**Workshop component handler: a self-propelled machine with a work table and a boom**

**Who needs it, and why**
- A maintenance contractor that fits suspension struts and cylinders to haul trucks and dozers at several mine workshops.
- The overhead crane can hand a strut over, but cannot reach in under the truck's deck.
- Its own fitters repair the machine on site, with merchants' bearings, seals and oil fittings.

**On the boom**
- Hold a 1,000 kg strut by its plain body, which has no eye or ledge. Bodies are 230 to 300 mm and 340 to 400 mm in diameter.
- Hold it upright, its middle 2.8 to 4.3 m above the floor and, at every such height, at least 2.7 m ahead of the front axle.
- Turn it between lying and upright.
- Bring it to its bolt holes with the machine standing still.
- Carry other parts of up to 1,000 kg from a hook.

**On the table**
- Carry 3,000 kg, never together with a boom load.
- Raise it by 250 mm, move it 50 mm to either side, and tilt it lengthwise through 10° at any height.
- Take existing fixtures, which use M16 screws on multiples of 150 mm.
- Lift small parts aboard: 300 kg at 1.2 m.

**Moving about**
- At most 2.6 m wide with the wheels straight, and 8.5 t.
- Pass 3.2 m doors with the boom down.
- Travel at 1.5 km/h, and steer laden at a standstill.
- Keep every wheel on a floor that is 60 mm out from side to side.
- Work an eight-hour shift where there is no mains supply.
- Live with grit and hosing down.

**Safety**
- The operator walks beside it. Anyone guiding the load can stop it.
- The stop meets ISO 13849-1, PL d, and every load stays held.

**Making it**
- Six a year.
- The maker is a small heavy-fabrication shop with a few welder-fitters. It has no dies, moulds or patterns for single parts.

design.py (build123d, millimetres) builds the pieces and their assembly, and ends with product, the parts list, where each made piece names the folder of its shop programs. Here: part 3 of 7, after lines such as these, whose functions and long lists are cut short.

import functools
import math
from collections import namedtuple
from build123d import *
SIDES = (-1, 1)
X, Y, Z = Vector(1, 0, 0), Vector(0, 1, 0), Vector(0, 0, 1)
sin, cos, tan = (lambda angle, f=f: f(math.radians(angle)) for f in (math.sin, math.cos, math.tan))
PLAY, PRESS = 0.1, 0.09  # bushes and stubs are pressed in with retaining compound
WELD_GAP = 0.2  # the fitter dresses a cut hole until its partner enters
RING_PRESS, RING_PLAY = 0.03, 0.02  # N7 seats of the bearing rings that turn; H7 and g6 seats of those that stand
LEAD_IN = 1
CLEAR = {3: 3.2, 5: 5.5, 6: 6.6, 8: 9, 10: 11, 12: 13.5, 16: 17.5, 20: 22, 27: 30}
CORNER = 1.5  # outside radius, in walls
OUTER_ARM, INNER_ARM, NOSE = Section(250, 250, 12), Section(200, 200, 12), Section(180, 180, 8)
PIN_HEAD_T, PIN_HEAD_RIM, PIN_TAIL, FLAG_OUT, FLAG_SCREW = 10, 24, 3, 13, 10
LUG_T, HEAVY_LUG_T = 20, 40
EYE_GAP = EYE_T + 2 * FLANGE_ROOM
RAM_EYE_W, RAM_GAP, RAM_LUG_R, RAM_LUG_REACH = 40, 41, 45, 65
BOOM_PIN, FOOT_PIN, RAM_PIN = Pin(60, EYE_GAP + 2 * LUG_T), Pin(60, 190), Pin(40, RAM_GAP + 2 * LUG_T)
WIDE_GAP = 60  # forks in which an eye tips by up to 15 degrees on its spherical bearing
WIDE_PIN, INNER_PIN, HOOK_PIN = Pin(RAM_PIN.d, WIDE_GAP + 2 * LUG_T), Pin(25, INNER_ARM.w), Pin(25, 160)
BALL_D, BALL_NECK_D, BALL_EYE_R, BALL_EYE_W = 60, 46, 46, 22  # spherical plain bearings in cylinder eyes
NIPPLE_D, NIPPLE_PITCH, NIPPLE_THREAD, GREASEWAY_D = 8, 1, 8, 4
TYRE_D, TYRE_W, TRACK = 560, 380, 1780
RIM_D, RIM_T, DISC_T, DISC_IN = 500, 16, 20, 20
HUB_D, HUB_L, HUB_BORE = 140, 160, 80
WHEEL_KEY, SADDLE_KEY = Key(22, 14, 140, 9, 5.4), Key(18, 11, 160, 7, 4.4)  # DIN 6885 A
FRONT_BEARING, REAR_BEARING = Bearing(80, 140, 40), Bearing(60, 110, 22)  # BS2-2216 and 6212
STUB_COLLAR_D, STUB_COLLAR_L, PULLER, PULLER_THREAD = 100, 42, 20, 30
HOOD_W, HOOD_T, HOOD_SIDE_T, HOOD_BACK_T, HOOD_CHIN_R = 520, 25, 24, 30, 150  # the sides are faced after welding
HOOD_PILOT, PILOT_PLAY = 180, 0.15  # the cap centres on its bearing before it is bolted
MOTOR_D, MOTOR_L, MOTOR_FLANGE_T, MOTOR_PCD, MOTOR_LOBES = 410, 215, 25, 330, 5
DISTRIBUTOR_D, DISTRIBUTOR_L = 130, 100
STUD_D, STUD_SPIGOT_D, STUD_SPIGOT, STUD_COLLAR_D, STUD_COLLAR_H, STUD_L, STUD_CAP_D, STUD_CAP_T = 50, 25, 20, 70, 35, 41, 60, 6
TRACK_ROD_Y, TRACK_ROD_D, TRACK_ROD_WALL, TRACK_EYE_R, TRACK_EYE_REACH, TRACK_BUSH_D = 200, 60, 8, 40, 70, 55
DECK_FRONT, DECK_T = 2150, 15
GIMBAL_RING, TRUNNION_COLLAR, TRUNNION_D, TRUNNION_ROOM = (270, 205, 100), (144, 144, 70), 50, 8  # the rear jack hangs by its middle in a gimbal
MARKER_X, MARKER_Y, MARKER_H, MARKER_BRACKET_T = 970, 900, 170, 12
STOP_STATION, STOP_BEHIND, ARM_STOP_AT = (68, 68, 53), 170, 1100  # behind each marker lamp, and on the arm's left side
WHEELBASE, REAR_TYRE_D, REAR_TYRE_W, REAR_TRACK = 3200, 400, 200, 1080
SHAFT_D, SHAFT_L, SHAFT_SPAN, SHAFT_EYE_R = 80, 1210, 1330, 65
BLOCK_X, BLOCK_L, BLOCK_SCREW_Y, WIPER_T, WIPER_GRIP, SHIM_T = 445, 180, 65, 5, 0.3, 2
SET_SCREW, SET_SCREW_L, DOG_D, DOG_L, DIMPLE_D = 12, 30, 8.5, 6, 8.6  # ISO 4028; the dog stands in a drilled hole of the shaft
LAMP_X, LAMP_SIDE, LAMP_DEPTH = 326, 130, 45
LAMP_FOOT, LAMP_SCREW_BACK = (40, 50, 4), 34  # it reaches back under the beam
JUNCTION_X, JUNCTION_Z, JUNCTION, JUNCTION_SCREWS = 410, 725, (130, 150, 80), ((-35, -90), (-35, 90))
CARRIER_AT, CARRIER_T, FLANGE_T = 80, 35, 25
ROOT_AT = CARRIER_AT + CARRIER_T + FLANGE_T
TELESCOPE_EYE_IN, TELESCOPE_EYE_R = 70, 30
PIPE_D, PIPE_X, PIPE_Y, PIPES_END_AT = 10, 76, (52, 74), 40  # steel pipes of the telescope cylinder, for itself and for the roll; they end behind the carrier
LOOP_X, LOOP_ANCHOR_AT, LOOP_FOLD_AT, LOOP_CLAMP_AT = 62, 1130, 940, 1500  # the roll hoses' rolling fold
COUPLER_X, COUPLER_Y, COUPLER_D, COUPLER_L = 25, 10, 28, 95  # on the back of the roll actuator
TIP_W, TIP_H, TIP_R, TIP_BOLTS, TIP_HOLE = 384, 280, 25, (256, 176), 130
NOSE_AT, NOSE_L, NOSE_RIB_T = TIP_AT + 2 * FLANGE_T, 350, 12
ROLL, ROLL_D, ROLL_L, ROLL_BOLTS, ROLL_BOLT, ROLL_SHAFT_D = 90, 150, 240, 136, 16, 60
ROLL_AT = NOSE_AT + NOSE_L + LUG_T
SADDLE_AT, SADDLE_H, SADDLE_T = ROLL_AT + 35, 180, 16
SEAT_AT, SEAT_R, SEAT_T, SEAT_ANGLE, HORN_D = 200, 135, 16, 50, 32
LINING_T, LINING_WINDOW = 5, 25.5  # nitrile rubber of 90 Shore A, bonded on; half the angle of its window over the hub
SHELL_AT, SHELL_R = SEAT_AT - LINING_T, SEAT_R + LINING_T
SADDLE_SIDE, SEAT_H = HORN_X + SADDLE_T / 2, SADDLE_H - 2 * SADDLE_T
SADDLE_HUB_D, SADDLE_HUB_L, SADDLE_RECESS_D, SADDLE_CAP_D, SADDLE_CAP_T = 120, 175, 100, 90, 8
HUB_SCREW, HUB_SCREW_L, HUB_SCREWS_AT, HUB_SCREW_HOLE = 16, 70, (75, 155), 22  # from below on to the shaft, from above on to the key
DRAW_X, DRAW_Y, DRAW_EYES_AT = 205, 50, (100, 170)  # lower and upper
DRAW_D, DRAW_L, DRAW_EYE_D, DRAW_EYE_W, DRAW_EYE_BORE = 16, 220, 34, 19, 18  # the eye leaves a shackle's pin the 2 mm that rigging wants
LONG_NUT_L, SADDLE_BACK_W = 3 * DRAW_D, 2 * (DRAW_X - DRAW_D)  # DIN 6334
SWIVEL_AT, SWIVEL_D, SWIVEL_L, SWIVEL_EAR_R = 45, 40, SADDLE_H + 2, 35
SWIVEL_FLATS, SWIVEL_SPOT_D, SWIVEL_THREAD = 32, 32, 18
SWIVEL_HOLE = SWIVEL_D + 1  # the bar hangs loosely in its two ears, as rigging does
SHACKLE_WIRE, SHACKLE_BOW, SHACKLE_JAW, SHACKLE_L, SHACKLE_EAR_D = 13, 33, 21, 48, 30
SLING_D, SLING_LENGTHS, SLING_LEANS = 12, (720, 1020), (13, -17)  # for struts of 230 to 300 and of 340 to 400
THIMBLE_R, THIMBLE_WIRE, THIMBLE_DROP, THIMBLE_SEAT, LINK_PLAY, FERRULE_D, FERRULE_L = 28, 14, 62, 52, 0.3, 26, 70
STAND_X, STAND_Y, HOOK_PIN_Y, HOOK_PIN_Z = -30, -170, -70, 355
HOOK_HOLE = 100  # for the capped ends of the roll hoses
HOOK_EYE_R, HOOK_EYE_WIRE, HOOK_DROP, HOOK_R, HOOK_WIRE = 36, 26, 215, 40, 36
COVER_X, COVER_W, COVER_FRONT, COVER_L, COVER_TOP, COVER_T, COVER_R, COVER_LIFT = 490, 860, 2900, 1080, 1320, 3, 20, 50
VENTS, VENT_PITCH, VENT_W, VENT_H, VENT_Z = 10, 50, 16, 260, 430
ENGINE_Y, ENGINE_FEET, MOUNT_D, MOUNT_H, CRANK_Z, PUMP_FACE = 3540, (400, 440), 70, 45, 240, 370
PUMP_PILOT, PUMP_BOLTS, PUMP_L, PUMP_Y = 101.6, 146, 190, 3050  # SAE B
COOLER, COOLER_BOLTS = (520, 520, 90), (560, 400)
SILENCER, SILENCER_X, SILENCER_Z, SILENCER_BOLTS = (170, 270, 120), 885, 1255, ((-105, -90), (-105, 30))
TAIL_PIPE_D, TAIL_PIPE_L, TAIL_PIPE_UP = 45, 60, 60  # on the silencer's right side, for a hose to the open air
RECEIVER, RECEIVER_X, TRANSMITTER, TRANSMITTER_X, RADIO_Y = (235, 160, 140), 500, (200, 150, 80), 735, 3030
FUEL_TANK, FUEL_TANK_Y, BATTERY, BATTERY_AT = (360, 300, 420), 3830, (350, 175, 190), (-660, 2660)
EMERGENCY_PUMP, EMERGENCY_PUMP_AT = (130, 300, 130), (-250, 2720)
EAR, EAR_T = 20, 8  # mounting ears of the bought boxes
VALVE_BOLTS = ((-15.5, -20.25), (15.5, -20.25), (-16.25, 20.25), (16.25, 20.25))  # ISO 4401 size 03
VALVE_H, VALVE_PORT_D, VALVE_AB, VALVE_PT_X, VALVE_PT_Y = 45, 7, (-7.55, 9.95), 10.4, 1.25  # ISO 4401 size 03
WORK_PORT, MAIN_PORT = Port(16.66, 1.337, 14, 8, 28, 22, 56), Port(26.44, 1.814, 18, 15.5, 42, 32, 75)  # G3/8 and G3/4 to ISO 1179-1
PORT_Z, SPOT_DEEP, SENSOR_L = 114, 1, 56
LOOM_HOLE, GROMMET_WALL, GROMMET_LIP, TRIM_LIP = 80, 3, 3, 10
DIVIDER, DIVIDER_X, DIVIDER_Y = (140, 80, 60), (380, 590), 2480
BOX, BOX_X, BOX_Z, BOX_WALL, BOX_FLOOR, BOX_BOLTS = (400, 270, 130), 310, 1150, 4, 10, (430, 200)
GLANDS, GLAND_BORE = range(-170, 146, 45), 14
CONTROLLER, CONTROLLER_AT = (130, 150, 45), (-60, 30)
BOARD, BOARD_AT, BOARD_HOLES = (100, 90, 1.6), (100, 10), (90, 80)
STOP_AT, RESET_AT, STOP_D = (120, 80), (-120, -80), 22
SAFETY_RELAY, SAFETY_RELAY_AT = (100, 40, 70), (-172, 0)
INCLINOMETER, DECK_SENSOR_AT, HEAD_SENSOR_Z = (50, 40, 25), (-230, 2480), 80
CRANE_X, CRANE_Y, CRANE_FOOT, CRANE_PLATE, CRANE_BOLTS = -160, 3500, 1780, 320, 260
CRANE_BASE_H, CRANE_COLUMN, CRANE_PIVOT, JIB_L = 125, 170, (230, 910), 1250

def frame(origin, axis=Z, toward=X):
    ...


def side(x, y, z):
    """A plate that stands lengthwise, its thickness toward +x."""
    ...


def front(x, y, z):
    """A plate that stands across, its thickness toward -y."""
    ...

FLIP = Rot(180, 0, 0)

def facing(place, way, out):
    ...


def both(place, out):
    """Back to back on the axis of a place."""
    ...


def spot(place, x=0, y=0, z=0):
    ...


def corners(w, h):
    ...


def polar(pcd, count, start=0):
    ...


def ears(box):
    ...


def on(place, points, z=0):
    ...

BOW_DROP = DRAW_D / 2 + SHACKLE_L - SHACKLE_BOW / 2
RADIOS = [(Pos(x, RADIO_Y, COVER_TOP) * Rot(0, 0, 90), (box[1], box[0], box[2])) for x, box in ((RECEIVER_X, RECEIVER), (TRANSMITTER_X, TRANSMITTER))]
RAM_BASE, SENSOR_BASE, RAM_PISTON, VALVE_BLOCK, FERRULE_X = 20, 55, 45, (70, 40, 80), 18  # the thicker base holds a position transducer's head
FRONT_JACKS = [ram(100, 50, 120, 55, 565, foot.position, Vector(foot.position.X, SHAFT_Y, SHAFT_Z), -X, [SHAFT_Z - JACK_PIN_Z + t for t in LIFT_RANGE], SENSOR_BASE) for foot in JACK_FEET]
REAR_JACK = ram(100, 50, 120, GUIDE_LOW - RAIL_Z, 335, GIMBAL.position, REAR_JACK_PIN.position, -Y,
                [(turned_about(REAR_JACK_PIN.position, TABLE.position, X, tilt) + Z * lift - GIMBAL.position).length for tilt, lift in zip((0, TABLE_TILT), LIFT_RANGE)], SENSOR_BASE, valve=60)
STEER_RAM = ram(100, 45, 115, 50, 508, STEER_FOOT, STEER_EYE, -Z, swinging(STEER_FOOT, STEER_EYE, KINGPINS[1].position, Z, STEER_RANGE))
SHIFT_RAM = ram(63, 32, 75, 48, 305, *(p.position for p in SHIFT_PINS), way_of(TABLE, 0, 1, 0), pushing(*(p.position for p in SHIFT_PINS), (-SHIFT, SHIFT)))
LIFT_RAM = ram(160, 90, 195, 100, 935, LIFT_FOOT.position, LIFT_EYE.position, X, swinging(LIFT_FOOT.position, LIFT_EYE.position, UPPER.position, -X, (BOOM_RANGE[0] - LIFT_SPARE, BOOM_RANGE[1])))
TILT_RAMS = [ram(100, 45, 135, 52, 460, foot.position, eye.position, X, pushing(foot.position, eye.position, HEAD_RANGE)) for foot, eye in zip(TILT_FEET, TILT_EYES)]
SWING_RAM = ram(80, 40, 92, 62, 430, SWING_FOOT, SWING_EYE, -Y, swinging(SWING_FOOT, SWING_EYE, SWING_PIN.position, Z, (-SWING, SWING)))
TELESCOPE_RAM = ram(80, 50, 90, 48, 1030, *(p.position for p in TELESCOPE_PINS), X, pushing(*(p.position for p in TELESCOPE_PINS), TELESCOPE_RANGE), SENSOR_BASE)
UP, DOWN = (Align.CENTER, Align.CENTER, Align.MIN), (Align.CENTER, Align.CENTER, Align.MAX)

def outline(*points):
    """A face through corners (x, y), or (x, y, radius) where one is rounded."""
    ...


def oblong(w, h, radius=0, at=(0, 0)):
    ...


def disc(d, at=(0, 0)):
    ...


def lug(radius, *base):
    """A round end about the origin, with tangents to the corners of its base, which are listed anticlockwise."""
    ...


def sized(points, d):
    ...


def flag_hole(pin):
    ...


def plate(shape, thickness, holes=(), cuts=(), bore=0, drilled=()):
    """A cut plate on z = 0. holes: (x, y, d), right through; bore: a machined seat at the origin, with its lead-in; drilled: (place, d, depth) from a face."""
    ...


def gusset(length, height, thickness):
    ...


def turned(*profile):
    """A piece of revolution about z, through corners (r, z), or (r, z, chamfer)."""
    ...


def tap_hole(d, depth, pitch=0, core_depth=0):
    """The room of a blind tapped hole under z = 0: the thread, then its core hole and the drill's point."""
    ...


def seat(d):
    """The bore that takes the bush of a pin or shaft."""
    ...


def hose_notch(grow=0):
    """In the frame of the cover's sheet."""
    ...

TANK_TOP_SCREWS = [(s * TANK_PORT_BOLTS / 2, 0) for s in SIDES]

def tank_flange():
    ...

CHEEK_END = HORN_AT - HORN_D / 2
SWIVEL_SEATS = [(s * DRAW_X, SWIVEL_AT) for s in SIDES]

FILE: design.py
def saddle_plate(screw_at):
    """An ear on each side carries a swivel bar."""
    back, out, rear, fore = SADDLE_BACK_W / 2 + WELD_GAP, DRAW_X + SWIVEL_EAR_R, SWIVEL_AT - SWIVEL_EAR_R, SWIVEL_AT + SWIVEL_EAR_R
    half = [(back, LUG_T), (back, rear), (out, rear, 30), (out, fore, 30), (SADDLE_SIDE, fore, 8), (SADDLE_SIDE, CHEEK_END)]
    holes = sized(SWIVEL_SEATS, SWIVEL_HOLE) + [(0, screw_at, HUB_SCREW_HOLE)]
    return plate(outline(*half, *((-p[0], *p[1:]) for p in half[::-1])), SADDLE_T, holes, [disc(2 * SHELL_R, (0, SHELL_AT + SHELL_R))])


def make_saddle_plate():
    return saddle_plate(HUB_SCREWS_AT[0])


def make_saddle_top_plate():
    return saddle_plate(HUB_SCREWS_AT[1])


def make_saddle_seat():
    """Rolled about y; the hollow side faces +z, with its deepest line on z = 0."""
    with BuildPart() as part:
        with BuildSketch(Plane.XZ):
            with Locations((0, SHELL_R)):
                Circle(SHELL_R + SEAT_T)
                Circle(SHELL_R, mode=Mode.SUBTRACT)
                Polygon((0, 0), *((2 * SHELL_R * sin(a), -2 * SHELL_R * cos(a)) for a in (-SEAT_ANGLE, 0, SEAT_ANGLE)), align=None, mode=Mode.INTERSECT)
        extrude(amount=SEAT_H / 2, both=True)
        Cylinder((SADDLE_HUB_D + WELD_GAP) / 2, SHELL_R, mode=Mode.SUBTRACT)
    return part.part


def make_saddle_lining():
    """It lies in the seat and runs on over the crests of both horns; the deepest line of its face is on z = 0."""
    with BuildPart() as part:
        with BuildSketch(Plane.XZ):
            with BuildLine():
                crests = []
                for depth in (0, LINING_T):
                    hollow = CenterArc((0, SEAT_R), SEAT_R + depth, -90, SEAT_ANGLE)
                    flank = PolarLine(hollow @ 1, HORN_D / 2, SEAT_ANGLE)
                    crests.append(JernArc(flank @ 1, flank % 1, HORN_D / 2 + LINING_T - depth, -SEAT_ANGLE) @ 1)
                Line(*crests)
                mirror(about=Plane.YZ)
            make_face()
        extrude(amount=SADDLE_H / 2, both=True)
        for z in (-SEAT_T, 2 * SEAT_T):  # the window is cut in the flat, so its walls stand square to the sheet
            with BuildSketch(Plane.XY.offset(z)):
                Ellipse((SEAT_R - z) * tan(LINING_WINDOW), SADDLE_HUB_D / 2)
        loft(ruled=True, mode=Mode.SUBTRACT)
    return part.part


def make_saddle_horn():
    with BuildPart() as part:
        Cylinder(HORN_D / 2, SADDLE_H)
    return part.part


HUB_SCREW_HOLES = [frame((s * SADDLE_HUB_D / 2, 0, z), X * s, Z) for s, z in zip(SIDES, HUB_SCREWS_AT)]


def make_saddle_hub():
    bore, r, recess = ROLL_SHAFT_D / 2, SADDLE_HUB_D / 2, SADDLE_RECESS_D / 2
    with BuildPart() as part:
        add(turned((bore, 0, LEAD_IN), (r, 0, LEAD_IN), (r, SHELL_AT, LEAD_IN), (recess, SHELL_AT, LEAD_IN), (recess, SADDLE_HUB_L), (bore, SADDLE_HUB_L, LEAD_IN)))
        Box(bore + SADDLE_KEY.in_hub, SADDLE_KEY.w, SADDLE_HUB_L, align=(Align.MIN, Align.CENTER, Align.MIN), mode=Mode.SUBTRACT)
        with Locations(HUB_SCREW_HOLES):
            Cylinder(HUB_SCREW / 2, r, align=DOWN, mode=Mode.SUBTRACT)
    return part.part


def make_saddle_cap():
    return plate(disc(SADDLE_CAP_D), SADDLE_CAP_T, [(0, 0, CLEAR[20])])

SWIVEL_SPOTS = [frame((0, s * SWIVEL_FLATS / 2, way * DRAW_Y), Y * s, X) for s in SIDES for way in SIDES]
SWIVEL_ENDS = both(Pos(), SWIVEL_L / 2)


def make_swivel_bar():
    with BuildPart() as part:
        Cylinder(SWIVEL_D / 2, SWIVEL_L)
        with Locations(SWIVEL_SPOTS):
            Cylinder(SWIVEL_SPOT_D / 2, SWIVEL_D / 2, align=UP, mode=Mode.SUBTRACT)
            Cylinder(CLEAR[DRAW_D] / 2, SWIVEL_FLATS / 2, align=DOWN, mode=Mode.SUBTRACT)
        with Locations(SWIVEL_ENDS):
            add(tap_hole(12, SWIVEL_THREAD), mode=Mode.SUBTRACT)
    return part.part


def make_hook_base():
    return plate(oblong(TIP_W, TIP_H, TIP_R), FLANGE_T, sized(corners(*TIP_BOLTS), CLEAR[20]) + [(0, 0, HOOK_HOLE)])


def make_hook_cheek():
    drop = HOOK_PIN_Z - FLANGE_T
    return plate(lug(RAM_LUG_R, (drop, -TIP_H / 2 - HOOK_PIN_Y + 30), (drop, TIP_H / 2 - HOOK_PIN_Y - 15)), LUG_T, flag_hole(HOOK_PIN), bore=HOOK_PIN.d)


def make_hook_rib():
    return gusset(200, (TIP_W - HOOK_PIN.grip) / 2 - 40, NOSE_RIB_T)


# ---------------------------------------------------------------- standard parts

HEXAGONS = {8: (13, 5.3), 10: (16, 6.4), 12: (18, 7.5), 16: (24, 10), 20: (30, 12.5)}  # ISO 4017: across flats, height
SOCKETS = {5: (8.5, 4), 6: (10, 5), 8: (13, 6), 10: (16, 8), 12: (18, 10), 16: (24, 14), 20: (30, 17), 27: (40, 19)}  # ISO 4762: head, key


def hexagon(across, z, height):
    with BuildPart() as part:
        with BuildSketch(Plane.XY.offset(z)):
            RegularPolygon(across / 2, 6, major_radius=False)
        extrude(amount=height)
    return part.part


def block(w, depth, h, radius=0, at=(0, 0, 0)):
    with BuildPart() as part:
        with Locations(at):
            Box(w, depth, h, align=UP)
        if radius:
            fillet(part.edges().filter_by(Axis.Z), radius)
    return part.part


def barrel(place, d, length, edge=0):
    with BuildPart() as part:
        with Locations(place):
            Cylinder(d / 2, length, align=UP)
        if edge:
            fillet(part.edges().filter_by(GeomType.CIRCLE), edge)
    return part.part


@functools.cache
def make_bolt(d, length):
    across, height = HEXAGONS[d]
    with BuildPart() as part:
        add(hexagon(across, 0, height))
        Cylinder(d / 2, length, align=DOWN)
    return part.part


@functools.cache
def make_cap_screw(d, length):
    head, key = SOCKETS[d]
    with BuildPart() as part:
        add(turned((0, d), (head / 2, d, d / 12), (head / 2, 0), (d / 2, 0), (d / 2, -length), (0, -length)))
        add(hexagon(key, d / 2, d), mode=Mode.SUBTRACT)
    return part.part


@functools.cache
def make_button_screw(d, length):
    head, height = 0.875 * d, 0.55 * d
    with BuildPart() as part:
        add(turned((0, height), (0.35 * d, height), (0.75 * d, 0.5 * height), (head, 0.15 * height), (head, 0), (d / 2, 0), (d / 2, -length), (0, -length)))
        add(hexagon(0.55 * d, height / 3, height), mode=Mode.SUBTRACT)
    return part.part


@functools.cache
def make_countersunk_screw(d, length):
    with BuildPart() as part:
        add(turned((0, 0), (1.12 * d, 0), (d / 2, -0.62 * d), (d / 2, -length), (0, -length)))
        add(hexagon(0.6 * d, -0.4 * d, d), mode=Mode.SUBTRACT)
    return part.part


def make_set_screw():
    """The shoulder of its dog point is on z = 0."""
    top = SET_SCREW_L - DOG_L
    with BuildPart() as part:
        add(turned((0, top), (SET_SCREW / 2, top, 0.6), (SET_SCREW / 2, 0), (DOG_D / 2, 0), (DOG_D / 2, -DOG_L, 0.5), (0, -DOG_L)))
        add(hexagon(6, top - 8, 8), mode=Mode.SUBTRACT)
    return part.part


NUTS = {8: 6.8, 10: 8.4, 16: 14.8, 20: 18}  # ISO 4032: height
WASHERS = {12: (13, 24, 2.5), 16: (17, 30, 3), 27: (28, 50, 4)}  # ISO 7089: bore, diameter, thickness


@functools.cache
def make_nut(d):
    with BuildPart() as part:
        add(hexagon(HEXAGONS[d][0], 0, NUTS[d]))
        Hole(d / 2)
    return part.part


def make_long_nut():
    with BuildPart() as part:
        add(hexagon(HEXAGONS[DRAW_D][0], 0, LONG_NUT_L))
        Hole(DRAW_D / 2)
    return part.part


WELD_NUT_D, WELD_NUT_T, WELD_NUT_H = 24.5, 1.5, 10  # ISO 21670 M8


def make_weld_nut():
    with BuildPart() as part:
        Cylinder(WELD_NUT_D / 2, WELD_NUT_T, align=UP)
        add(hexagon(HEXAGONS[8][0], 0, WELD_NUT_H))
        Hole(4)
    return part.part


def make_washer(d):
    bore, rim, t = WASHERS[d]
    return turned((bore / 2, 0), (rim / 2, 0), (rim / 2, t), (bore / 2, t))


EYE_BOLT_D, EYE_BOLT_L, EYE_BOLT_RING, EYE_BOLT_WIRE = 10, 17, 45, 10  # DIN 580


def make_eye_bolt():
    with BuildPart() as part:
        add(turned((0, -EYE_BOLT_L), (EYE_BOLT_D / 2, -EYE_BOLT_L, 1), (EYE_BOLT_D / 2, 0), (12.5, 0), (12.5, 3.5), (3, 8), (0, 8)))
        with Locations(front(0, 0, EYE_BOLT_RING / 2 + 1)):
            Torus((EYE_BOLT_RING - EYE_BOLT_WIRE) / 2, EYE_BOLT_WIRE / 2)
    return part.part


KNOB_D, KNOB_H, KNOB_STUD = 40, 25, 16  # DIN 6336, M8


def make_star_knob():
    with BuildPart() as part:
        add(turned((0, -KNOB_STUD), (4, -KNOB_STUD), (4, 0), (9, 0), (9, KNOB_H / 2), (KNOB_D / 2, KNOB_H / 2, 2), (KNOB_D / 2, KNOB_H, 2), (0, KNOB_H)))
        with PolarLocations(KNOB_D / 2 + 2, 7):
            Cylinder(5.5, KNOB_H, align=UP, mode=Mode.SUBTRACT)
    return part.part


def make_shaft_wiper():
    """Its lip stands flush with the block's face, on z = WIPER_T; lip and rim are drawn into what they press on."""
    r, rim = (SHAFT_D - WIPER_GRIP) / 2, (seat(SHAFT_D) + WIPER_GRIP) / 2
    return turned((r + 3, 0), (rim, 0), (rim, WIPER_T - 1), (r + 2, WIPER_T), (r, WIPER_T), (r, WIPER_T - 1))


def make_insert(insert):
    return turned((insert.screw / 2, 0), (insert.d / 2, 0), (insert.d / 2, insert.length), (insert.screw / 2, insert.length))


def make_grommet(hole, t):
    """For a hole in a wall that stands on z = 0."""
    r, bore = hole / 2, hole / 2 - GROMMET_WALL
    return turned((bore, -GROMMET_LIP, 1), (r + GROMMET_LIP, -GROMMET_LIP, 1), (r + GROMMET_LIP, 0), (r, 0), (r, t), (r + GROMMET_LIP, t), (r + GROMMET_LIP, t + GROMMET_LIP, 1), (bore, t + GROMMET_LIP, 1))


def make_edge_trim():
    """A channel on the edge of the cover's notch; the sheet stands on z = 0."""
    with BuildPart() as part:
        with BuildSketch(Plane.XY.offset(-GROMMET_LIP)):
            add(hose_notch(TRIM_LIP))
            add(hose_notch(-GROMMET_WALL), mode=Mode.SUBTRACT)
        extrude(amount=COVER_T + 2 * GROMMET_LIP)
        with BuildSketch():
            add(hose_notch(2 * TRIM_LIP))
            add(hose_notch(), mode=Mode.SUBTRACT)
        extrude(amount=COVER_T, mode=Mode.SUBTRACT)
    return part.part


def make_board_screw():
    return turned((0, 2.4), (1.6, 2.4), (2.8, 1), (2.8, 0), (1.5, 0), (1.5, -6), (0, -6))


SPACER_M = 3  # both threads, major diameter
SPACER_PITCH = 0.5  # thread pitch
SPACER_L = 10  # length of the hexagon, the height that it gives
SPACER_STUD = 6  # stud length
SPACER_AF = 5.5  # width across flats
SPACER_DEPTH = 6  # female thread depth


def make_spacer_standoff():
    up, down = (Align.CENTER, Align.CENTER, Align.MIN), (Align.CENTER, Align.CENTER, Align.MAX)
    with BuildPart() as standoff:
        Cylinder(0.59 * SPACER_AF, SPACER_L, align=up)
        chamfer(standoff.edges().filter_by(GeomType.CIRCLE), 0.08 * SPACER_AF)  # turned ends, which cut the hexagon's corners
        with BuildSketch():
            RegularPolygon(SPACER_AF / 2, 6, major_radius=False, rotation=30)
        extrude(amount=SPACER_L, mode=Mode.INTERSECT)
        with Locations((0, 0, SPACER_L)):
            Cylinder(SPACER_M / 2, SPACER_DEPTH, align=down, mode=Mode.SUBTRACT)  # female thread, at its major diameter
        Cylinder(SPACER_M / 2 - 0.65 * SPACER_PITCH, 1.5 * SPACER_PITCH, align=down)  # undercut
        with Locations((0, 0, -1.5 * SPACER_PITCH)):
            Cylinder(SPACER_M / 2, SPACER_STUD - 1.5 * SPACER_PITCH, align=down)  # stud
        chamfer(standoff.edges().group_by(Axis.Z)[0], 0.6 * SPACER_PITCH)
    return standoff.part


NIPPLE_DEEP = 5.5  # length of the thread
NIPPLE_AF = 9  # hexagon, across flats
NIPPLE_BODY = 3  # height of the hexagon
NIPPLE_ANGLE = 0  # the head's lean from the thread's axis
NIPPLE_Z = 3  # height at which the head's axis leaves the thread's
NIPPLE_OUT = 0  # along the head's axis to its foot
NIPPLE_HEAD = 6.5  # diameter of the head's bead, which the coupler grips


def make_nipple_nipple():
    lean = math.radians(NIPPLE_ANGLE)
    along = (math.sin(lean), 0, math.cos(lean))
    with BuildPart() as nipple:
        Cylinder(NIPPLE_D / 2, NIPPLE_DEEP, align=(Align.CENTER, Align.CENTER, Align.MAX))
        chamfer(nipple.edges().group_by(Axis.Z)[0], 0.6)
        with BuildSketch():
            RegularPolygon(NIPPLE_AF / 2, 6, major_radius=False, rotation=30)  # a flat faces +x
        extrude(amount=NIPPLE_BODY)
        with BuildSketch(Plane(origin=(0, 0, NIPPLE_Z), x_dir=(along[2], 0, -along[0]), z_dir=(0, -1, 0))):  # half the head
            f = NIPPLE_OUT
            Polygon((0, 0), (3, 0), (3, f), (2.45, f + 1.4), (2.45, f + 2.8), (NIPPLE_HEAD / 2, f + 3.8), (NIPPLE_HEAD / 2, f + 4.9), (1.6, f + 7.5), (0, f + 7.5), align=None)
        revolve(axis=Axis((0, 0, NIPPLE_Z), along))
        with Locations(Plane(origin=(0, 0, NIPPLE_Z), x_dir=(along[2], 0, -along[0]), z_dir=along).offset(NIPPLE_OUT + 7.5)):
            Cylinder(1, 1, mode=Mode.SUBTRACT)
            with Locations((0, 0, -0.9)):
                Sphere(0.9)  # the ball that closes it
        with Locations((0, 0, -NIPPLE_DEEP)):
            Cylinder(1.25, NIPPLE_DEEP + NIPPLE_Z, align=(Align.CENTER, Align.CENTER, Align.MIN), mode=Mode.SUBTRACT)
    return nipple.part


def make_key(key):
    with BuildPart() as part:
        with BuildSketch():
            SlotOverall(key.length, key.w)
        extrude(amount=key.h)
    return part.part


def key_place(shaft_d, key, z):
    return frame((shaft_d / 2 - key.in_shaft, 0, z), X, Z)


WHEEL_KEYS = [Rot(0, 0, turn) * key_place(HUB_BORE, WHEEL_KEY, (TYRE_W - HOOD_W - HUB_L) / 2) for turn in (0, 180)]


def make_bearing_ring(bearing, outer):
    bore, d, w = bearing
    gap = PLAY / 2 * outer
    low, high = bore / 2 + 0.35 * (d - bore) / 2 + gap, bore / 2 + 0.65 * (d - bore) / 2 + gap
    rim = d / 2 if outer else bore / 2
    return turned((rim, 0, LEAD_IN), (low, 0), (low, w / 4 - gap), (high, w / 4 - gap), (high, 3 * w / 4 + gap), (low, 3 * w / 4 + gap), (low, w), (rim, w, LEAD_IN))


def make_track_bush():
    return turned((STUD_D / 2, 0), (TRACK_BUSH_D / 2, 0), (TRACK_BUSH_D / 2, RAM_EYE_W), (STUD_D / 2, RAM_EYE_W))


# ---------------------------------------------------------------- wheels and hydraulic units, as sold

def make_tyre():
    bond = RIM_D / 2 + PLAY
    return turned((bond, -TYRE_W / 2), (TYRE_D / 2, -TYRE_W / 2, 5), (TYRE_D / 2, TYRE_W / 2, 5), (bond, TYRE_W / 2))


def make_rear_wheel():
    half, ring_seat, shoulder = REAR_TYRE_W / 2, (REAR_BEARING.d - RING_PRESS) / 2, REAR_TYRE_W / 2 - REAR_BEARING.w
    side_profile = [(ring_seat - 6, shoulder), (ring_seat, shoulder), (ring_seat, half), (80, half), (90, 20), (145, 20), (155, half), (REAR_TYRE_D / 2, half, 8)]
    return turned(*side_profile, *[(p[0], -p[1], *p[2:]) for p in side_profile[::-1]])


MOTOR_SHOULDER = (TYRE_W - HOOD_W) / 2
MOTOR_PORTS = [frame((DISTRIBUTOR_D / 2 + 35, y, MOTOR_L + 60), X, Y) for y in (-32, 32)]
MOTOR_DRAIN = frame((DISTRIBUTOR_D / 2 + 25, 0, MOTOR_L + 60), X, Y)


def make_wheel_motor_case():
    """Five radial cylinders round the crank, the bolts in the flutes between them, and the distributor on the back."""
    with BuildPart() as part:
        Cylinder(MOTOR_D / 2, MOTOR_L, align=UP)
        fillet(part.edges().group_by(Axis.Z)[-1], 55)
        with Locations((0, 0, MOTOR_FLANGE_T)):
            with PolarLocations(MOTOR_PCD / 2 + 22, MOTOR_LOBES):
                Cylinder(45, MOTOR_L, align=UP, mode=Mode.SUBTRACT)
        with Locations((0, 0, MOTOR_L - 25)):
            with PolarLocations(110, MOTOR_LOBES, 180 / MOTOR_LOBES):
                add(barrel(Pos(), 105, 45, 15))
        add(barrel(Pos(0, 0, MOTOR_L - 20), 190, 55, 12))
        add(barrel(Pos(0, 0, MOTOR_L), DISTRIBUTOR_D, DISTRIBUTOR_L, 12))
        add(block(60, 100, 50, 8, (DISTRIBUTOR_D / 2 - 25, 0, MOTOR_L + 35)))
        with Locations(MOTOR_PORTS):
            Cylinder(12, 35, align=DOWN)
        with Locations(MOTOR_DRAIN):
            Cylinder(8, 25, align=DOWN)
        with Locations(on(Pos(), polar(90, MOTOR_LOBES), MOTOR_L + DISTRIBUTOR_L)):
            add(hexagon(18, 0, 8))
        Cylinder((HOOD_PILOT - PILOT_PLAY) / 2, HOOD_T + 20, align=DOWN)
        with Locations(on(Pos(), polar(MOTOR_PCD, MOTOR_LOBES), MOTOR_FLANGE_T)):
            Hole(CLEAR[16] / 2, MOTOR_FLANGE_T)
        add(motor_crank(PLAY), mode=Mode.SUBTRACT)
    return part.part


def motor_crank(play):
    r = (STUB_COLLAR_D + play) / 2
    return turned((0, MOTOR_SHOULDER), (r, MOTOR_SHOULDER), (r, 70 - play), (r + 25, 70 - play), (r + 25, 150 + play), (r - 10, 150 + play), (r - 10, 200 + play), (0, 200 + play))


def make_wheel_motor_shaft():
    r, end = HUB_BORE / 2 + 0.01, MOTOR_SHOULDER - HUB_L
    with BuildPart() as part:
        add(motor_crank(0))
        add(turned((0, end), (r, end, 2), (r, MOTOR_SHOULDER), (0, MOTOR_SHOULDER)))
        with Locations(WHEEL_KEYS):
            add(make_key(WHEEL_KEY), mode=Mode.SUBTRACT)
    return part.part


def eye_end(z, way, d, radius, width, neck, slot=0):
    """An eye, or a fork, on a pin along x at height z; its neck runs the way given."""
    with BuildPart() as part:
        with BuildSketch(Plane.YZ):
            with Locations((0, z)):
                Circle(radius)
            with Locations((0, z + way * neck / 2)):
                Rectangle(1.4 * radius, neck)
            with Locations((0, z)):
                Circle(d / 2, mode=Mode.SUBTRACT)
        extrude(amount=width / 2, both=True)
        if slot:
            with Locations((0, 0, z)):
                Box(slot, 3 * radius, 2 * neck, mode=Mode.SUBTRACT)
    return part.part


def ball_eye(z, way, neck):
    """An eye with the outer ring of a spherical plain bearing."""
    with BuildPart() as part:
        add(eye_end(z, way, RAM_PIN.d, BALL_EYE_R, BALL_EYE_W, neck))
        with Locations(frame((0, 0, z), X, Z)):
            Sphere((BALL_D + PLAY) / 2, mode=Mode.SUBTRACT)
    return part.part


def make_wide_ball():
    """The inner ring of a spherical plain bearing, with necks that fill the gap of its fork."""
    with BuildPart() as part:
        Sphere(BALL_D / 2)
        Box(BALL_D, BALL_D, WIDE_GAP - 1, mode=Mode.INTERSECT)
        Cylinder(BALL_NECK_D / 2, WIDE_GAP - 1)
        Hole(RAM_PIN.d / 2)
    return part.part


def ram_ports(r):
    """The mouths of the two hose ferrules on a cylinder's counterbalance valve; they point up the barrel."""
    return [Pos(s * FERRULE_X, r.tube / 2 + VALVE_BLOCK[1] / 2 + 2, r.valve + VALVE_BLOCK[2] + 35) for s in SIDES]


def ram_plug(r):
    """Where the lead of a cylinder's transducers leaves its valve."""
    return frame((VALVE_BLOCK[0] / 2, r.tube / 2 + VALVE_BLOCK[1] / 2, r.valve + VALVE_BLOCK[2] / 2), X, Z)


def ram_tube(r, foot, gland=0, base=0):
    """Along z from its foot pin. gland, base: the diameters of end caps that are wider than the tube."""
    roof, rod = r.floor + RAM_PISTON + r.stroke, (r.rod + PLAY) / 2
    heel = [(base / 2, r.neck, 4), (base / 2, r.neck + 65, 2), (r.tube / 2, r.neck + 65)] if base else [(r.tube / 2, r.neck, 4)]
    crown = [(r.tube / 2, r.top - 50), (gland / 2, r.top - 50), (gland / 2, r.top, 4)] if gland else [(r.tube / 2, r.top, 4)]
    with BuildPart() as part:
        add(turned((0, r.neck), *heel, *crown, (rod, r.top), (rod, roof), (r.bore / 2, roof), (r.bore / 2, r.floor), (0, r.floor)))
        add(foot)
    return part.part


def ram_barrel(r, foot, gland=0, base=0):
    """With the counterbalance valve and the pipe to the rod side on +y."""
    low = r.neck + 35
    with BuildPart() as part:
        add(ram_tube(r, foot, gland, base))
        add(block(VALVE_BLOCK[0], VALVE_BLOCK[1] + 4, VALVE_BLOCK[2], 0, (0, r.tube / 2 + VALVE_BLOCK[1] / 2 - 2, r.valve)))
        add(barrel(Pos(0, r.tube / 2 + 4, low), 12, r.floor + RAM_PISTON + r.stroke - low))
        with Locations(ram_ports(r)):
            Cylinder(10, 35, align=DOWN)
    return part.part


def ram_rod(r, neck, eye=None):
    """Drawn closed."""
    floor, piston = r.floor, (r.bore - PLAY) / 2
    with BuildPart() as part:
        add(turned((0, floor), (piston, floor), (piston, floor + RAM_PISTON), (r.rod / 2, floor + RAM_PISTON), (r.rod / 2, r.closed - neck), (0, r.closed - neck)))
        if eye:
            add(eye)
    return part.part


def small_eye(z, way, neck, d=RAM_PIN.d):
    return eye_end(z, way, d, d - 2, RAM_EYE_W, neck)


def make_front_jack_barrel():
    return ram_barrel(FRONT_JACKS[0], small_eye(0, 1, FRONT_JACKS[0].neck), gland=145)


def make_front_jack_rod():
    jack, neck = FRONT_JACKS[0], SHAFT_EYE_R + 15
    with BuildPart() as part:
        add(ram_rod(jack, neck, eye_end(jack.closed, -1, SHAFT_D + PLAY, SHAFT_EYE_R, 60, neck)))
        with Locations((0, 0, jack.closed)):
            Cylinder(SET_SCREW / 2, SHAFT_EYE_R, align=UP, mode=Mode.SUBTRACT)
    return part.part


def make_rear_jack_barrel():
    with BuildPart() as trunnions:
        add(block(*TRUNNION_COLLAR, 30, (0, 0, -TRUNNION_COLLAR[2] / 2)))
        with Locations(side(0, 0, 0)):
            Cylinder((TRUNNION_D - PLAY) / 2, GIMBAL_RING[1])
        Hole(REAR_JACK.bore / 2)
    return ram_barrel(REAR_JACK, trunnions.part, gland=145)


def make_jack_gimbal():
    """The chassis's pins enter it along x, the barrel's trunnions along y."""
    w, depth, h = GIMBAL_RING
    with BuildPart() as part:
        with BuildSketch():
            RectangleRounded(w, depth, 50)
            RectangleRounded(TRUNNION_COLLAR[0] + 2 * TRUNNION_ROOM, TRUNNION_COLLAR[1] + 1, 25, mode=Mode.SUBTRACT)
        extrude(amount=h / 2, both=True)
        for axis, d in ((side(0, 0, 0), RAM_PIN.d), (front(0, 0, 0), TRUNNION_D)):
            with Locations(axis):
                Cylinder(d / 2, w, mode=Mode.SUBTRACT)
    return part.part


def make_rear_jack_rod():
    return ram_rod(REAR_JACK, 60, ball_eye(REAR_JACK.closed, -1, 60))


def make_steering_barrel():
    return ram_barrel(STEER_RAM, ball_eye(0, 1, STEER_RAM.neck))


def make_steering_rod():
    return ram_rod(STEER_RAM, STEER_RAM.neck, ball_eye(STEER_RAM.closed, -1, STEER_RAM.neck))


def make_shift_barrel():
    return ram_barrel(SHIFT_RAM, small_eye(0, 1, SHIFT_RAM.neck))


def make_shift_rod():
    return ram_rod(SHIFT_RAM, 42, small_eye(SHIFT_RAM.closed, -1, 42))


def make_lift_barrel():
    with BuildPart() as fork:
        add(eye_end(0, 1, FOOT_PIN.d, 62, FOOT_PIN.grip, LIFT_RAM.neck + 5, slot=EYE_GAP))
        with Locations(frame((FOOT_PIN.grip / 2, 0, FOOT_PIN.d / 2 + FLAG_OUT), X, Z)):
            Cylinder(FLAG_SCREW / 2, 15, align=DOWN, mode=Mode.SUBTRACT)
    return ram_barrel(LIFT_RAM, fork.part, base=205)


def make_lift_rod():
    return ram_rod(LIFT_RAM, 80, eye_end(LIFT_RAM.closed, -1, BOOM_PIN.d, 62, EYE_GAP - 2, 80))


def make_tilt_barrel():
    r = TILT_RAMS[0]
    with BuildPart() as part:
        add(ram_barrel(r, small_eye(0, 1, r.neck), base=150))
        add(block(30, 50, 85, 5, (r.tube / 2 + 5, 0, r.neck + 45)))  # port boss
    return part.part


TILT_EYE_NECK, TILT_THREAD = 90, 40
TILT_ROD_END = Pos(0, 0, TILT_RAMS[0].closed - TILT_EYE_NECK + TILT_THREAD)


def make_tilt_rod():
    return ram_rod(TILT_RAMS[0], TILT_EYE_NECK, barrel(TILT_ROD_END * FLIP, 30, TILT_THREAD))


def make_tilt_eye():
    with BuildPart() as part:
        add(small_eye(TILT_RAMS[0].closed, -1, 50))
        add(barrel(TILT_ROD_END * Pos(0, 0, -TILT_THREAD), 64, TILT_THREAD + 2, 3))
        add(barrel(TILT_ROD_END * FLIP, 30, TILT_THREAD), mode=Mode.SUBTRACT)
    return part.part


def make_swing_barrel():
    return ram_barrel(SWING_RAM, Rot(0, 0, 90) * ball_eye(0, 1, SWING_RAM.neck))


def make_swing_rod():
    return ram_rod(SWING_RAM, 65, Rot(0, 0, 90) * ball_eye(SWING_RAM.closed, -1, 65))


TELESCOPE_FOOT_AT = ROOT_AT + RAM_LUG_REACH
PIPE_ENDS = [[frame((s * PIPE_X, y, PIPES_END_AT - TELESCOPE_FOOT_AT), -Z, X) for s in SIDES] for y in PIPE_Y]  # telescope, roll
LOOP_ANCHORS = [frame((s * LOOP_X, PIPE_Y[1], LOOP_ANCHOR_AT - TELESCOPE_FOOT_AT), -Z, X) for s in SIDES]


def make_telescope_barrel():
    """The lower pipes feed its counterbalance valve; the upper ones run on to a block that holds the roll hoses."""
    r = TELESCOPE_RAM
    valve_at, anchor_at = r.valve, LOOP_ANCHOR_AT - TELESCOPE_FOOT_AT
    with BuildPart() as part:
        add(ram_tube(r, small_eye(0, 1, r.neck)))
        for z, length in ((valve_at, VALVE_BLOCK[2]), (anchor_at, 40)):
            add(block(2 * PIPE_X + 14, 40, length, 0, (0, PIPE_Y[1] - 11, z)))
        add(barrel(Pos(0, r.tube / 2 + 4, valve_at), 12, anchor_at - valve_at))
        for ends, to in zip(PIPE_ENDS, (valve_at, anchor_at)):
            with Locations(ends):
                Cylinder(PIPE_D / 2, to - ends[0].position.Z, align=DOWN)
                Cylinder(9, 25, align=DOWN)
    return part.part


def make_telescope_rod():
    return ram_rod(TELESCOPE_RAM, 35, eye_end(TELESCOPE_RAM.closed, -1, INNER_PIN.d, TELESCOPE_EYE_R, INNER_ARM.w - 2 * INNER_ARM.wall - 1, 35))


ROLL_PORTS = [frame((s * COUPLER_X, COUPLER_Y, -ROLL_L - COUPLER_L), -Z, X) for s in SIDES]
ROLL_END = SADDLE_AT - ROLL_AT + SADDLE_HUB_L - 1


def roll_piston(play):
    r = (100 + play) / 2
    return turned((0, 20 - ROLL_L - play), (r - 15, 20 - ROLL_L - play), (r - 15, -170 - play), (r + 10, -170 - play), (r + 10, -60 + play), (r, -60 + play), (r, SADDLE_AT - ROLL_AT), (0, SADDLE_AT - ROLL_AT))


def make_roll_case():
    with BuildPart() as part:
        add(plate(oblong(NOSE.w, NOSE.h, CORNER * NOSE.wall), LUG_T, sized(corners(ROLL_BOLTS, ROLL_BOLTS), CLEAR[ROLL_BOLT])))
        Cylinder(ROLL_D / 2, ROLL_L, align=DOWN)
        with Locations(ROLL_PORTS):  # two flat-face couplers, each with its sleeve
            Cylinder(COUPLER_D / 2 - 4, COUPLER_L, align=DOWN)
            with Locations((0, 0, -COUPLER_L / 2)):
                Cylinder(COUPLER_D / 2, COUPLER_L / 2)
        add(roll_piston(PLAY), mode=Mode.SUBTRACT)
    return part.part


def make_roll_shaft():
    r, start = (ROLL_SHAFT_D - PLAY / 2) / 2, SADDLE_AT - ROLL_AT
    with BuildPart() as part:
        add(roll_piston(0))
        add(turned((0, start), (r, start), (r, ROLL_END, 2), (10, ROLL_END), (10, ROLL_END - 40), (0, ROLL_END - 40)))
        with Locations(Rot(0, 0, 90) * key_place(ROLL_SHAFT_D, SADDLE_KEY, start + SADDLE_HUB_L / 2)):
            add(make_key(SADDLE_KEY), mode=Mode.SUBTRACT)
    return part.part


def make_sling_eye():
    """A thimble, with the ferrule that closes the rope round it."""
    with BuildPart() as part:
        with Locations(Rot(90, 0, 0)):
            Torus(THIMBLE_R, THIMBLE_WIRE / 2)
        for s in SIDES:
            start, end = Vector(s * THIMBLE_R * cos(30), 0, -THIMBLE_R * sin(30)), Vector(s * 4, 0, -THIMBLE_DROP - 6)
            add(barrel(frame(start, end - start, Y), SLING_D, (end - start).length))
        add(barrel(Pos(0, 0, -THIMBLE_DROP - FERRULE_L), FERRULE_D, FERRULE_L, 4))
    return part.part


def make_draw_bolt():
    """Its eye is at the origin, on a pin along x."""
    with BuildPart() as part:
        with Locations(side(0, 0, 0)):
            Sphere(DRAW_EYE_D / 2)
        Box(DRAW_EYE_W, DRAW_EYE_D, DRAW_EYE_D, mode=Mode.INTERSECT)
        Cylinder(DRAW_D / 2, DRAW_L, align=DOWN)
        with Locations(side(0, 0, 0)):
            Hole(DRAW_EYE_BORE / 2)
    return part.part


SHACKLE_EARS = [frame((s * SHACKLE_JAW / 2, 0, 0), X * s, Y) for s in SIDES]
SHACKLE_HEAD = SHACKLE_EARS[1] * Pos(0, 0, SHACKLE_WIRE)
SHACKLE_THREAD = facing(SHACKLE_EARS[0], -1, 0)


def make_shackle():
    """It hangs from its pin, which lies along x and screws into the ear on -x."""
    r, leg = (SHACKLE_BOW + SHACKLE_WIRE) / 2, (SHACKLE_JAW + SHACKLE_WIRE) / 2
    neck = -BOW_DROP + math.sqrt(r**2 - leg**2)
    with BuildPart() as part:
        with Locations(front(0, 0, -BOW_DROP)):
            Torus(r, SHACKLE_WIRE / 2 - PLAY)
        with Locations((0, 0, neck - SHACKLE_WIRE)):
            Box(SHACKLE_JAW, SHACKLE_EAR_D, SHACKLE_L, align=UP, mode=Mode.SUBTRACT)
        for ear in SHACKLE_EARS:
            add(barrel(ear, SHACKLE_EAR_D, SHACKLE_WIRE))
            add(barrel(Pos(spot(ear, z=SHACKLE_WIRE / 2)) * FLIP, SHACKLE_WIRE - 1, -neck))
        for ear, d in zip(SHACKLE_EARS, (DRAW_D, DRAW_D + 5 * PLAY)):
            add(barrel(ear, d, SHACKLE_WIRE), mode=Mode.SUBTRACT)
    return part.part


def make_shackle_pin():
    with BuildPart() as part:
        add(turned((0, 4), (12, 4), (12, 0), (DRAW_D / 2, 0), (DRAW_D / 2, -SHACKLE_JAW - 2 * SHACKLE_WIRE, 1), (0, -SHACKLE_JAW - 2 * SHACKLE_WIRE)))
        add(block(20, 7, 18, 3, (0, 0, 4)))
        with Locations(front(0, 0, 13)):
            Hole(3.5)
    return part.part


def make_hook():
    """The eye lies across the pin, the hook opens toward -x."""
    with BuildPart() as part:
        with Locations(Rot(0, 90, 0)):
            Torus(HOOK_EYE_R, HOOK_EYE_WIRE / 2)
        with BuildLine(Plane.XZ) as path:
            shank = Line((0, -HOOK_EYE_R), (0, HOOK_R * 2 - HOOK_DROP))
            neck = TangentArc(shank @ 1, (HOOK_R * 0.6, HOOK_R * 0.8 - HOOK_DROP), tangent=(0, -1))
            CenterArc((0, -HOOK_DROP), HOOK_R, math.degrees(math.atan2(0.8, 0.6)), -255)
        with BuildSketch(Plane.XY.offset(-HOOK_EYE_R)):
            Circle(HOOK_WIRE / 2 - 2)
        sweep(path=path.line, transition=Transition.ROUND)
    return part.part


def make_valve():
    with BuildPart() as part:
        add(block(46, 70, VALVE_H, 3))
        add(barrel(frame((0, -110, VALVE_H / 2 + 1), Y, X), 42, 220, 4))
        for s in SIDES:
            add(block(28, 28, 36, 3, (0, s * 62, VALVE_H - 8)))
        with Locations(on(Pos(), VALVE_BOLTS, VALVE_H)):
            Hole(CLEAR[5] / 2)
    return part.part


def port_part(port, *profile):
    with BuildPart() as part:
        add(turned((0, 2 - port.deep), (port.d / 2, 2 - port.deep), (port.d / 2, 0), *profile))
        add(hexagon(port.across, 0, 8))
    return part.part


def make_hose_end(port):
    neck, ferrule = port.across / 2 - 3, port.across / 2 - 0.5
    with BuildPart() as part:
        add(port_part(port, (neck, 0), (neck, 28), (ferrule, 28), (ferrule, port.hose_end), (0, port.hose_end)))
        add(hexagon(port.across, 11, 15))
        Hole(port.bore / 2)
    return part.part


def make_drain_plug():
    return port_part(WORK_PORT, (8, 0), (8, 8), (0, 8))


def make_pressure_sensor():
    return port_part(MAIN_PORT, (10, 0), (10, 44), (6, 44), (6, SENSOR_L), (0, SENSOR_L))


def eared(box, radius=8):
    """The body of a bought unit on z = 0, with a screw ear at each end."""
    with BuildPart() as part:
        add(block(*box, radius))
        fillet(part.edges().group_by(Axis.Z)[-1], radius / 2)
        add(plate(oblong(box[0] + 2 * EAR, min(box[1] - 2 * radius, 60), 6), EAR_T, sized(ears(box), CLEAR[8])))
    return part.part


def divider_ports(y):
    return [frame((x, y * (DIVIDER[1] / 2 + 30), DIVIDER[2] / 2 + 5), Y * y, X) for x in ((-18, 18) if y > 0 else (-48, -16, 16, 48))]


def make_flow_divider():
    with BuildPart() as part:
        add(eared(DIVIDER, 4))
        with Locations(divider_ports(1) + divider_ports(-1)):
            Cylinder(10, 31, align=DOWN)
    return part.part

# ---------------------------------------------------------------- power pack, controls and crane, as sold

def make_engine():
    with BuildPart() as part:
        add(block(220, 400, 130, 30, (0, 0, 25)))  # sump
        add(block(280, 500, 300, 25, (0, 0, 150)))  # crankcase
        add(block(220, 440, 120, 20, (0, 0, 450)))  # head
        add(block(140, 400, 50, 30, (0, 0, 570)))  # rocker cover
        add(barrel(front(0, -240, CRANK_Z), 340, PUMP_FACE - 240, 20))  # flywheel housing
        add(barrel(front(190, -40, 220), 110, 200, 10))  # starter
        add(barrel(front(190, 240, 400), 130, 150, 15))  # alternator
        add(barrel(front(-170, 200, 560), 150, 340, 20))  # air cleaner
        add(barrel(front(140, 180, 520), 70, 380, 20))  # exhaust manifold
        add(barrel(front(0, 290, VENT_Z), 90, 60))
        add(barrel(front(0, 320, VENT_Z), 400, 35, 10))  # fan
        for y in SIDES:
            add(plate(oblong(ENGINE_FEET[0] + 70, 70, 20, (0, y * ENGINE_FEET[1] / 2)), 12, sized([(x * ENGINE_FEET[0] / 2, y * ENGINE_FEET[1] / 2) for x in SIDES], CLEAR[12])).moved(Pos(0, 0, MOUNT_H)))
            add(block(240, 60, 100, 0, (0, y * ENGINE_FEET[1] / 2, MOUNT_H + 10)))
        with Locations(front(0, -PUMP_FACE, CRANK_Z)):
            Cylinder(PUMP_PILOT / 2 + PLAY / 2, 12, align=DOWN, mode=Mode.SUBTRACT)
            with Locations([(0, s * PUMP_BOLTS / 2) for s in SIDES]):
                Cylinder(12 / 2, 25, align=DOWN, mode=Mode.SUBTRACT)
    return part.part


def make_engine_mount():
    return turned((0, -DECK_T), (6, -DECK_T), (6, 0), (MOUNT_D / 2, 0), (MOUNT_D / 2, MOUNT_H), (6, MOUNT_H), (6, MOUNT_H - 16), (0, MOUNT_H - 16))


PUMP_OUT = ENGINE_Y - PUMP_FACE - PUMP_Y
PUMP_LINES = {"suction": (0, PUMP_OUT, 44), "case drain": (35, 55, 18), "pressure": (145, 50, 31), "crane": (80, 95, 22), "dump": (80, 135, 31), "emergency": (80, 170, 18)}  # up, out, ferrule
PUMP_PORTS = {name: frame((-100, up, out), -X, Y) for name, (up, out, _) in PUMP_LINES.items()}


def make_pump():
    with BuildPart() as part:
        add(plate(oblong(120, PUMP_BOLTS + 34, 45), 15, [(0, s * PUMP_BOLTS / 2, CLEAR[12]) for s in SIDES]))
        Cylinder(PUMP_PILOT / 2, 9.5, align=DOWN)
        add(block(130, 110, PUMP_L - 15, 20, (0, 0, 15)))
        add(block(50, 70, 90, 6, (85, 0, 80)))  # pressure control
        add(block(45, 120, 160, 4, (-38, 110, 28)))  # relief, dump and check valves
        for name, (_, _, d) in PUMP_LINES.items():
            with Locations(PUMP_PORTS[name]):
                Cylinder(d / 2, 45, align=DOWN)
    return part.part


def make_cooler():
    with BuildPart() as part:
        add(plate(oblong(COOLER_BOLTS[0] + 30, COOLER[1] - 60, 10), EAR_T, sized(corners(*COOLER_BOLTS), CLEAR[8])))
        add(block(*COOLER, 10))
        with Locations((0, 0, COOLER[2] / 2)):
            with GridLocations(1, 40, 1, 11):
                Box(COOLER[0] - 60, 14, COOLER[2], mode=Mode.SUBTRACT)
    return part.part


def make_silencer():
    with BuildPart() as part:
        add(block(SILENCER[0], SILENCER[1], SILENCER[2] - 15, 0, (0, 0, 15)))
        fillet(part.edges(), 28)
        add(plate(oblong(110, 160, 10, (-65, -30)), EAR_T, sized(SILENCER_BOLTS, CLEAR[8])))
        add(block(40, 120, 20, 0, (-35, -30, 0)))
        outlet = frame((SILENCER[0] / 2 + TAIL_PIPE_L, TAIL_PIPE_UP, (SILENCER[2] + 15) / 2), X, Y)
        add(barrel(outlet * Pos(0, 0, -TAIL_PIPE_L - 20), TAIL_PIPE_D, TAIL_PIPE_L + 20))
        with Locations(outlet):
            Cylinder(TAIL_PIPE_D / 2 - 2, TAIL_PIPE_L + 10, align=DOWN, mode=Mode.SUBTRACT)
    return part.part


def tank_top(*profile):
    with BuildPart() as part:
        add(plate(tank_flange(), EAR_T, sized(TANK_TOP_SCREWS, CLEAR[8])))
        add(turned(*profile))
    return part.part


def make_suction_strainer():
    return tank_top((0, -370), (38, -370), (38, -230), (20, -230), (20, 0), (34, 0), (34, 70, 6), (0, 70))


def make_return_filter():
    return tank_top((0, -260), (38, -260, 5), (38, 0), (44, 0), (44, 70, 8), (0, 70))


def make_filler_breather():
    return tank_top((0, -330), (8, -330), (8, -120), (30, -120), (30, 20), (42, 20), (42, 55, 8), (0, 55))


def make_drain_header():
    return tank_top((0, -300), (12, -300), (12, 0), (34, 0), (34, 60, 6), (0, 60))


def make_fuel_tank():
    with BuildPart() as part:
        add(eared(FUEL_TANK, 40))
        add(barrel(Pos(-80, 0, FUEL_TANK[2] - 10), 80, 45, 8))
    return part.part


BATTERY_POSTS = [Pos(s * 130, -50, BATTERY[2] + 20) for s in SIDES]


def make_battery():
    with BuildPart() as part:
        add(eared(BATTERY))
        with Locations(BATTERY_POSTS):
            Cylinder(9, 25, align=DOWN)
        add(barrel(Pos(0, 0, BATTERY[2]), 60, 14, 3))  # isolator
        add(block(56, 12, 22, 4, (0, 0, BATTERY[2] + 14)))
    return part.part


def make_emergency_pump():
    with BuildPart() as part:
        add(eared((EMERGENCY_PUMP[0], EMERGENCY_PUMP[1], 30)))
        add(barrel(front(0, 40, EMERGENCY_PUMP[2] / 2 + 10), 115, EMERGENCY_PUMP[1] / 2 + 40, 10))
        add(block(90, 105, 105, 8, (0, EMERGENCY_PUMP[1] / 2 - 60, 20)))
    return part.part


def make_inclinometer():
    return eared(INCLINOMETER, 4)


def make_receiver():
    return eared(RADIOS[0][1], 20)


def make_transmitter():
    length = RADIOS[1][1][1]
    with BuildPart() as part:
        add(eared(RADIOS[1][1], 20))
        with Locations([(0, s * length / 4, TRANSMITTER[2]) for s in SIDES]):
            add(turned((0, 0), (18, 0), (6, 14), (6, 26), (11, 30), (11, 42, 3), (0, 42)))  # joysticks
    return part.part


def lid_holes(box):
    return corners(box[0] - 24, box[1] - 24)


def enclosure(box, floor, feet, holes, glands):
    """An open box with a tapped post in each corner; feet: its screw holes, outside the sealed room; glands: places on its outside."""
    with BuildPart() as part:
        add(block(*box, 10))
        for foot in feet:
            add(plate(oblong(2 * EAR, 2 * EAR, 6, foot), EAR_T, [(*foot, CLEAR[8])]))
        with BuildSketch(Plane.XY.offset(floor)):
            Rectangle(box[0] - 2 * BOX_WALL, box[1] - 2 * BOX_WALL)
            with Locations(lid_holes(box)):
                Rectangle(18, 18, mode=Mode.SUBTRACT)
        extrude(amount=box[2], mode=Mode.SUBTRACT)
        with Locations(on(Pos(), lid_holes(box), box[2])):
            Hole(6 / 2, 15)
        for x, y, d, depth in holes:
            with Locations((x, y, floor)):
                Hole(d / 2, depth)
        with Locations(glands):
            add(hexagon(22, 0, 18))
            Cylinder(GLAND_BORE / 2, 2 * 18, mode=Mode.SUBTRACT)
    return part.part


def shifted(points, by):
    return [(x + by[0], y + by[1]) for x, y in points]


BOX_GLANDS = [frame((x, -BOX[1] / 2, 45), -Y, X) for x in GLANDS]
JUNCTION_GLANDS = [frame((s * JUNCTION[0] / 2, y, 40), X * s, Y) for s, rows in ((1, (15, -15)), (-1, (-45, -15, 15, 45))) for y in rows]
BOARD_SPACERS = shifted(corners(*BOARD_HOLES), BOARD_AT)
CONTROLLER_SCREWS = shifted(ears(CONTROLLER), CONTROLLER_AT) + shifted([(0, y) for y, _ in ears(SAFETY_RELAY)], SAFETY_RELAY_AT)
BOX_THREAD = 9


def make_control_box():
    holes = [(x, y, 3, BOX_THREAD) for x, y in BOARD_SPACERS] + [(x, y, 8, BOX_THREAD) for x, y in CONTROLLER_SCREWS]
    return enclosure(BOX, BOX_FLOOR, corners(*BOX_BOLTS), holes, BOX_GLANDS)


def make_control_lid():
    return plate(oblong(*BOX[:2], 10), BOX_WALL, sized(lid_holes(BOX), CLEAR[6]) + sized((STOP_AT, RESET_AT), STOP_D + 0.3))


def make_junction_box():
    return enclosure(JUNCTION, EAR_T, JUNCTION_SCREWS, [], JUNCTION_GLANDS)


def make_junction_lid():
    return plate(oblong(*JUNCTION[:2], 10), BOX_WALL, sized(lid_holes(JUNCTION), CLEAR[6]))


def make_controller():
    with BuildPart() as part:
        add(eared(CONTROLLER))
        add(block(100, 20, 26, 4, (0, -CONTROLLER[1] / 2 - 8, 12)))  # keyed plug
    return part.part


def make_safety_relay():
    return eared(SAFETY_RELAY, 4)


BUTTON_STEM = [(0, -47), (10, -47), (10, -13), (STOP_D / 2, -13), (STOP_D / 2, 0)]
MUSHROOM = [(14.75, 0), (14.75, 11), (10, 11), (10, 20), (20, 22), (20, 34), (12, 39), (0, 39)]


def make_stop_button():
    return turned(*BUTTON_STEM, *MUSHROOM)


def make_reset_button():
    return turned(*BUTTON_STEM, (14.75, 0), (14.75, 11), (11, 11), (11, 13), (0, 13))


def make_stop_station():
    return eared(STOP_STATION, 5)


def make_station_button():
    return turned((0, 0), *MUSHROOM)


def make_stop_button_nut():
    return turned((STOP_D / 2, 0), (14.5, 0), (14.5, 6), (STOP_D / 2, 6))


def make_work_lamp():
    with BuildPart() as part:
        with BuildSketch():
            RectangleRounded(LAMP_SIDE, LAMP_SIDE, 28, rotation=45)
        extrude(amount=LAMP_DEPTH)
        with BuildSketch(Plane.XY.offset(LAMP_DEPTH)):
            RectangleRounded(LAMP_SIDE - 12, LAMP_SIDE - 12, 22, rotation=45)
        extrude(amount=-4, mode=Mode.SUBTRACT)
        w, length, t = LAMP_FOOT
        with BuildSketch(Plane.XZ):
            add(oblong(w, length, at=(0, -length / 2)))
            add(disc(CLEAR[8], (0, -LAMP_SCREW_BACK)), mode=Mode.SUBTRACT)
        extrude(amount=t)
    return part.part


def make_lamp_lens():
    with BuildPart() as part:
        with BuildSketch(Plane.XY.offset(LAMP_DEPTH - 4)):
            RectangleRounded(LAMP_SIDE - 12, LAMP_SIDE - 12, 22, rotation=45)
        extrude(amount=6)
    return part.part


def make_marker_lamp():
    return turned((0, -MARKER_BRACKET_T), (6, -MARKER_BRACKET_T), (6, 0), (32, 0), (32, 12), (14, 20), (14, MARKER_H - 90), (26, MARKER_H - 85), (22, MARKER_H, 10), (0, MARKER_H))


def crane_spigot(play):
    r = (140 + play) / 2
    return turned((0, 30 - play), (r + 25, 30 - play), (r + 25, 80 + play), (r, 80 + play), (r, CRANE_BASE_H + 2), (0, CRANE_BASE_H + 2))


def make_crane_base():
    with BuildPart() as part:
        add(plate(oblong(CRANE_PLATE, CRANE_PLATE, 30), LUG_T, sized(corners(CRANE_BOLTS, CRANE_BOLTS), CLEAR[20])))
        add(turned((0, LUG_T), (135, LUG_T), (135, CRANE_BASE_H, 10), (0, CRANE_BASE_H)))
        add(barrel(frame((-90, 120, 75), X, Y), 80, 180, 8))  # worm and its motor
        add(crane_spigot(PLAY), mode=Mode.SUBTRACT)
    return part.part


JIB_W, JIB_H = 150, 190
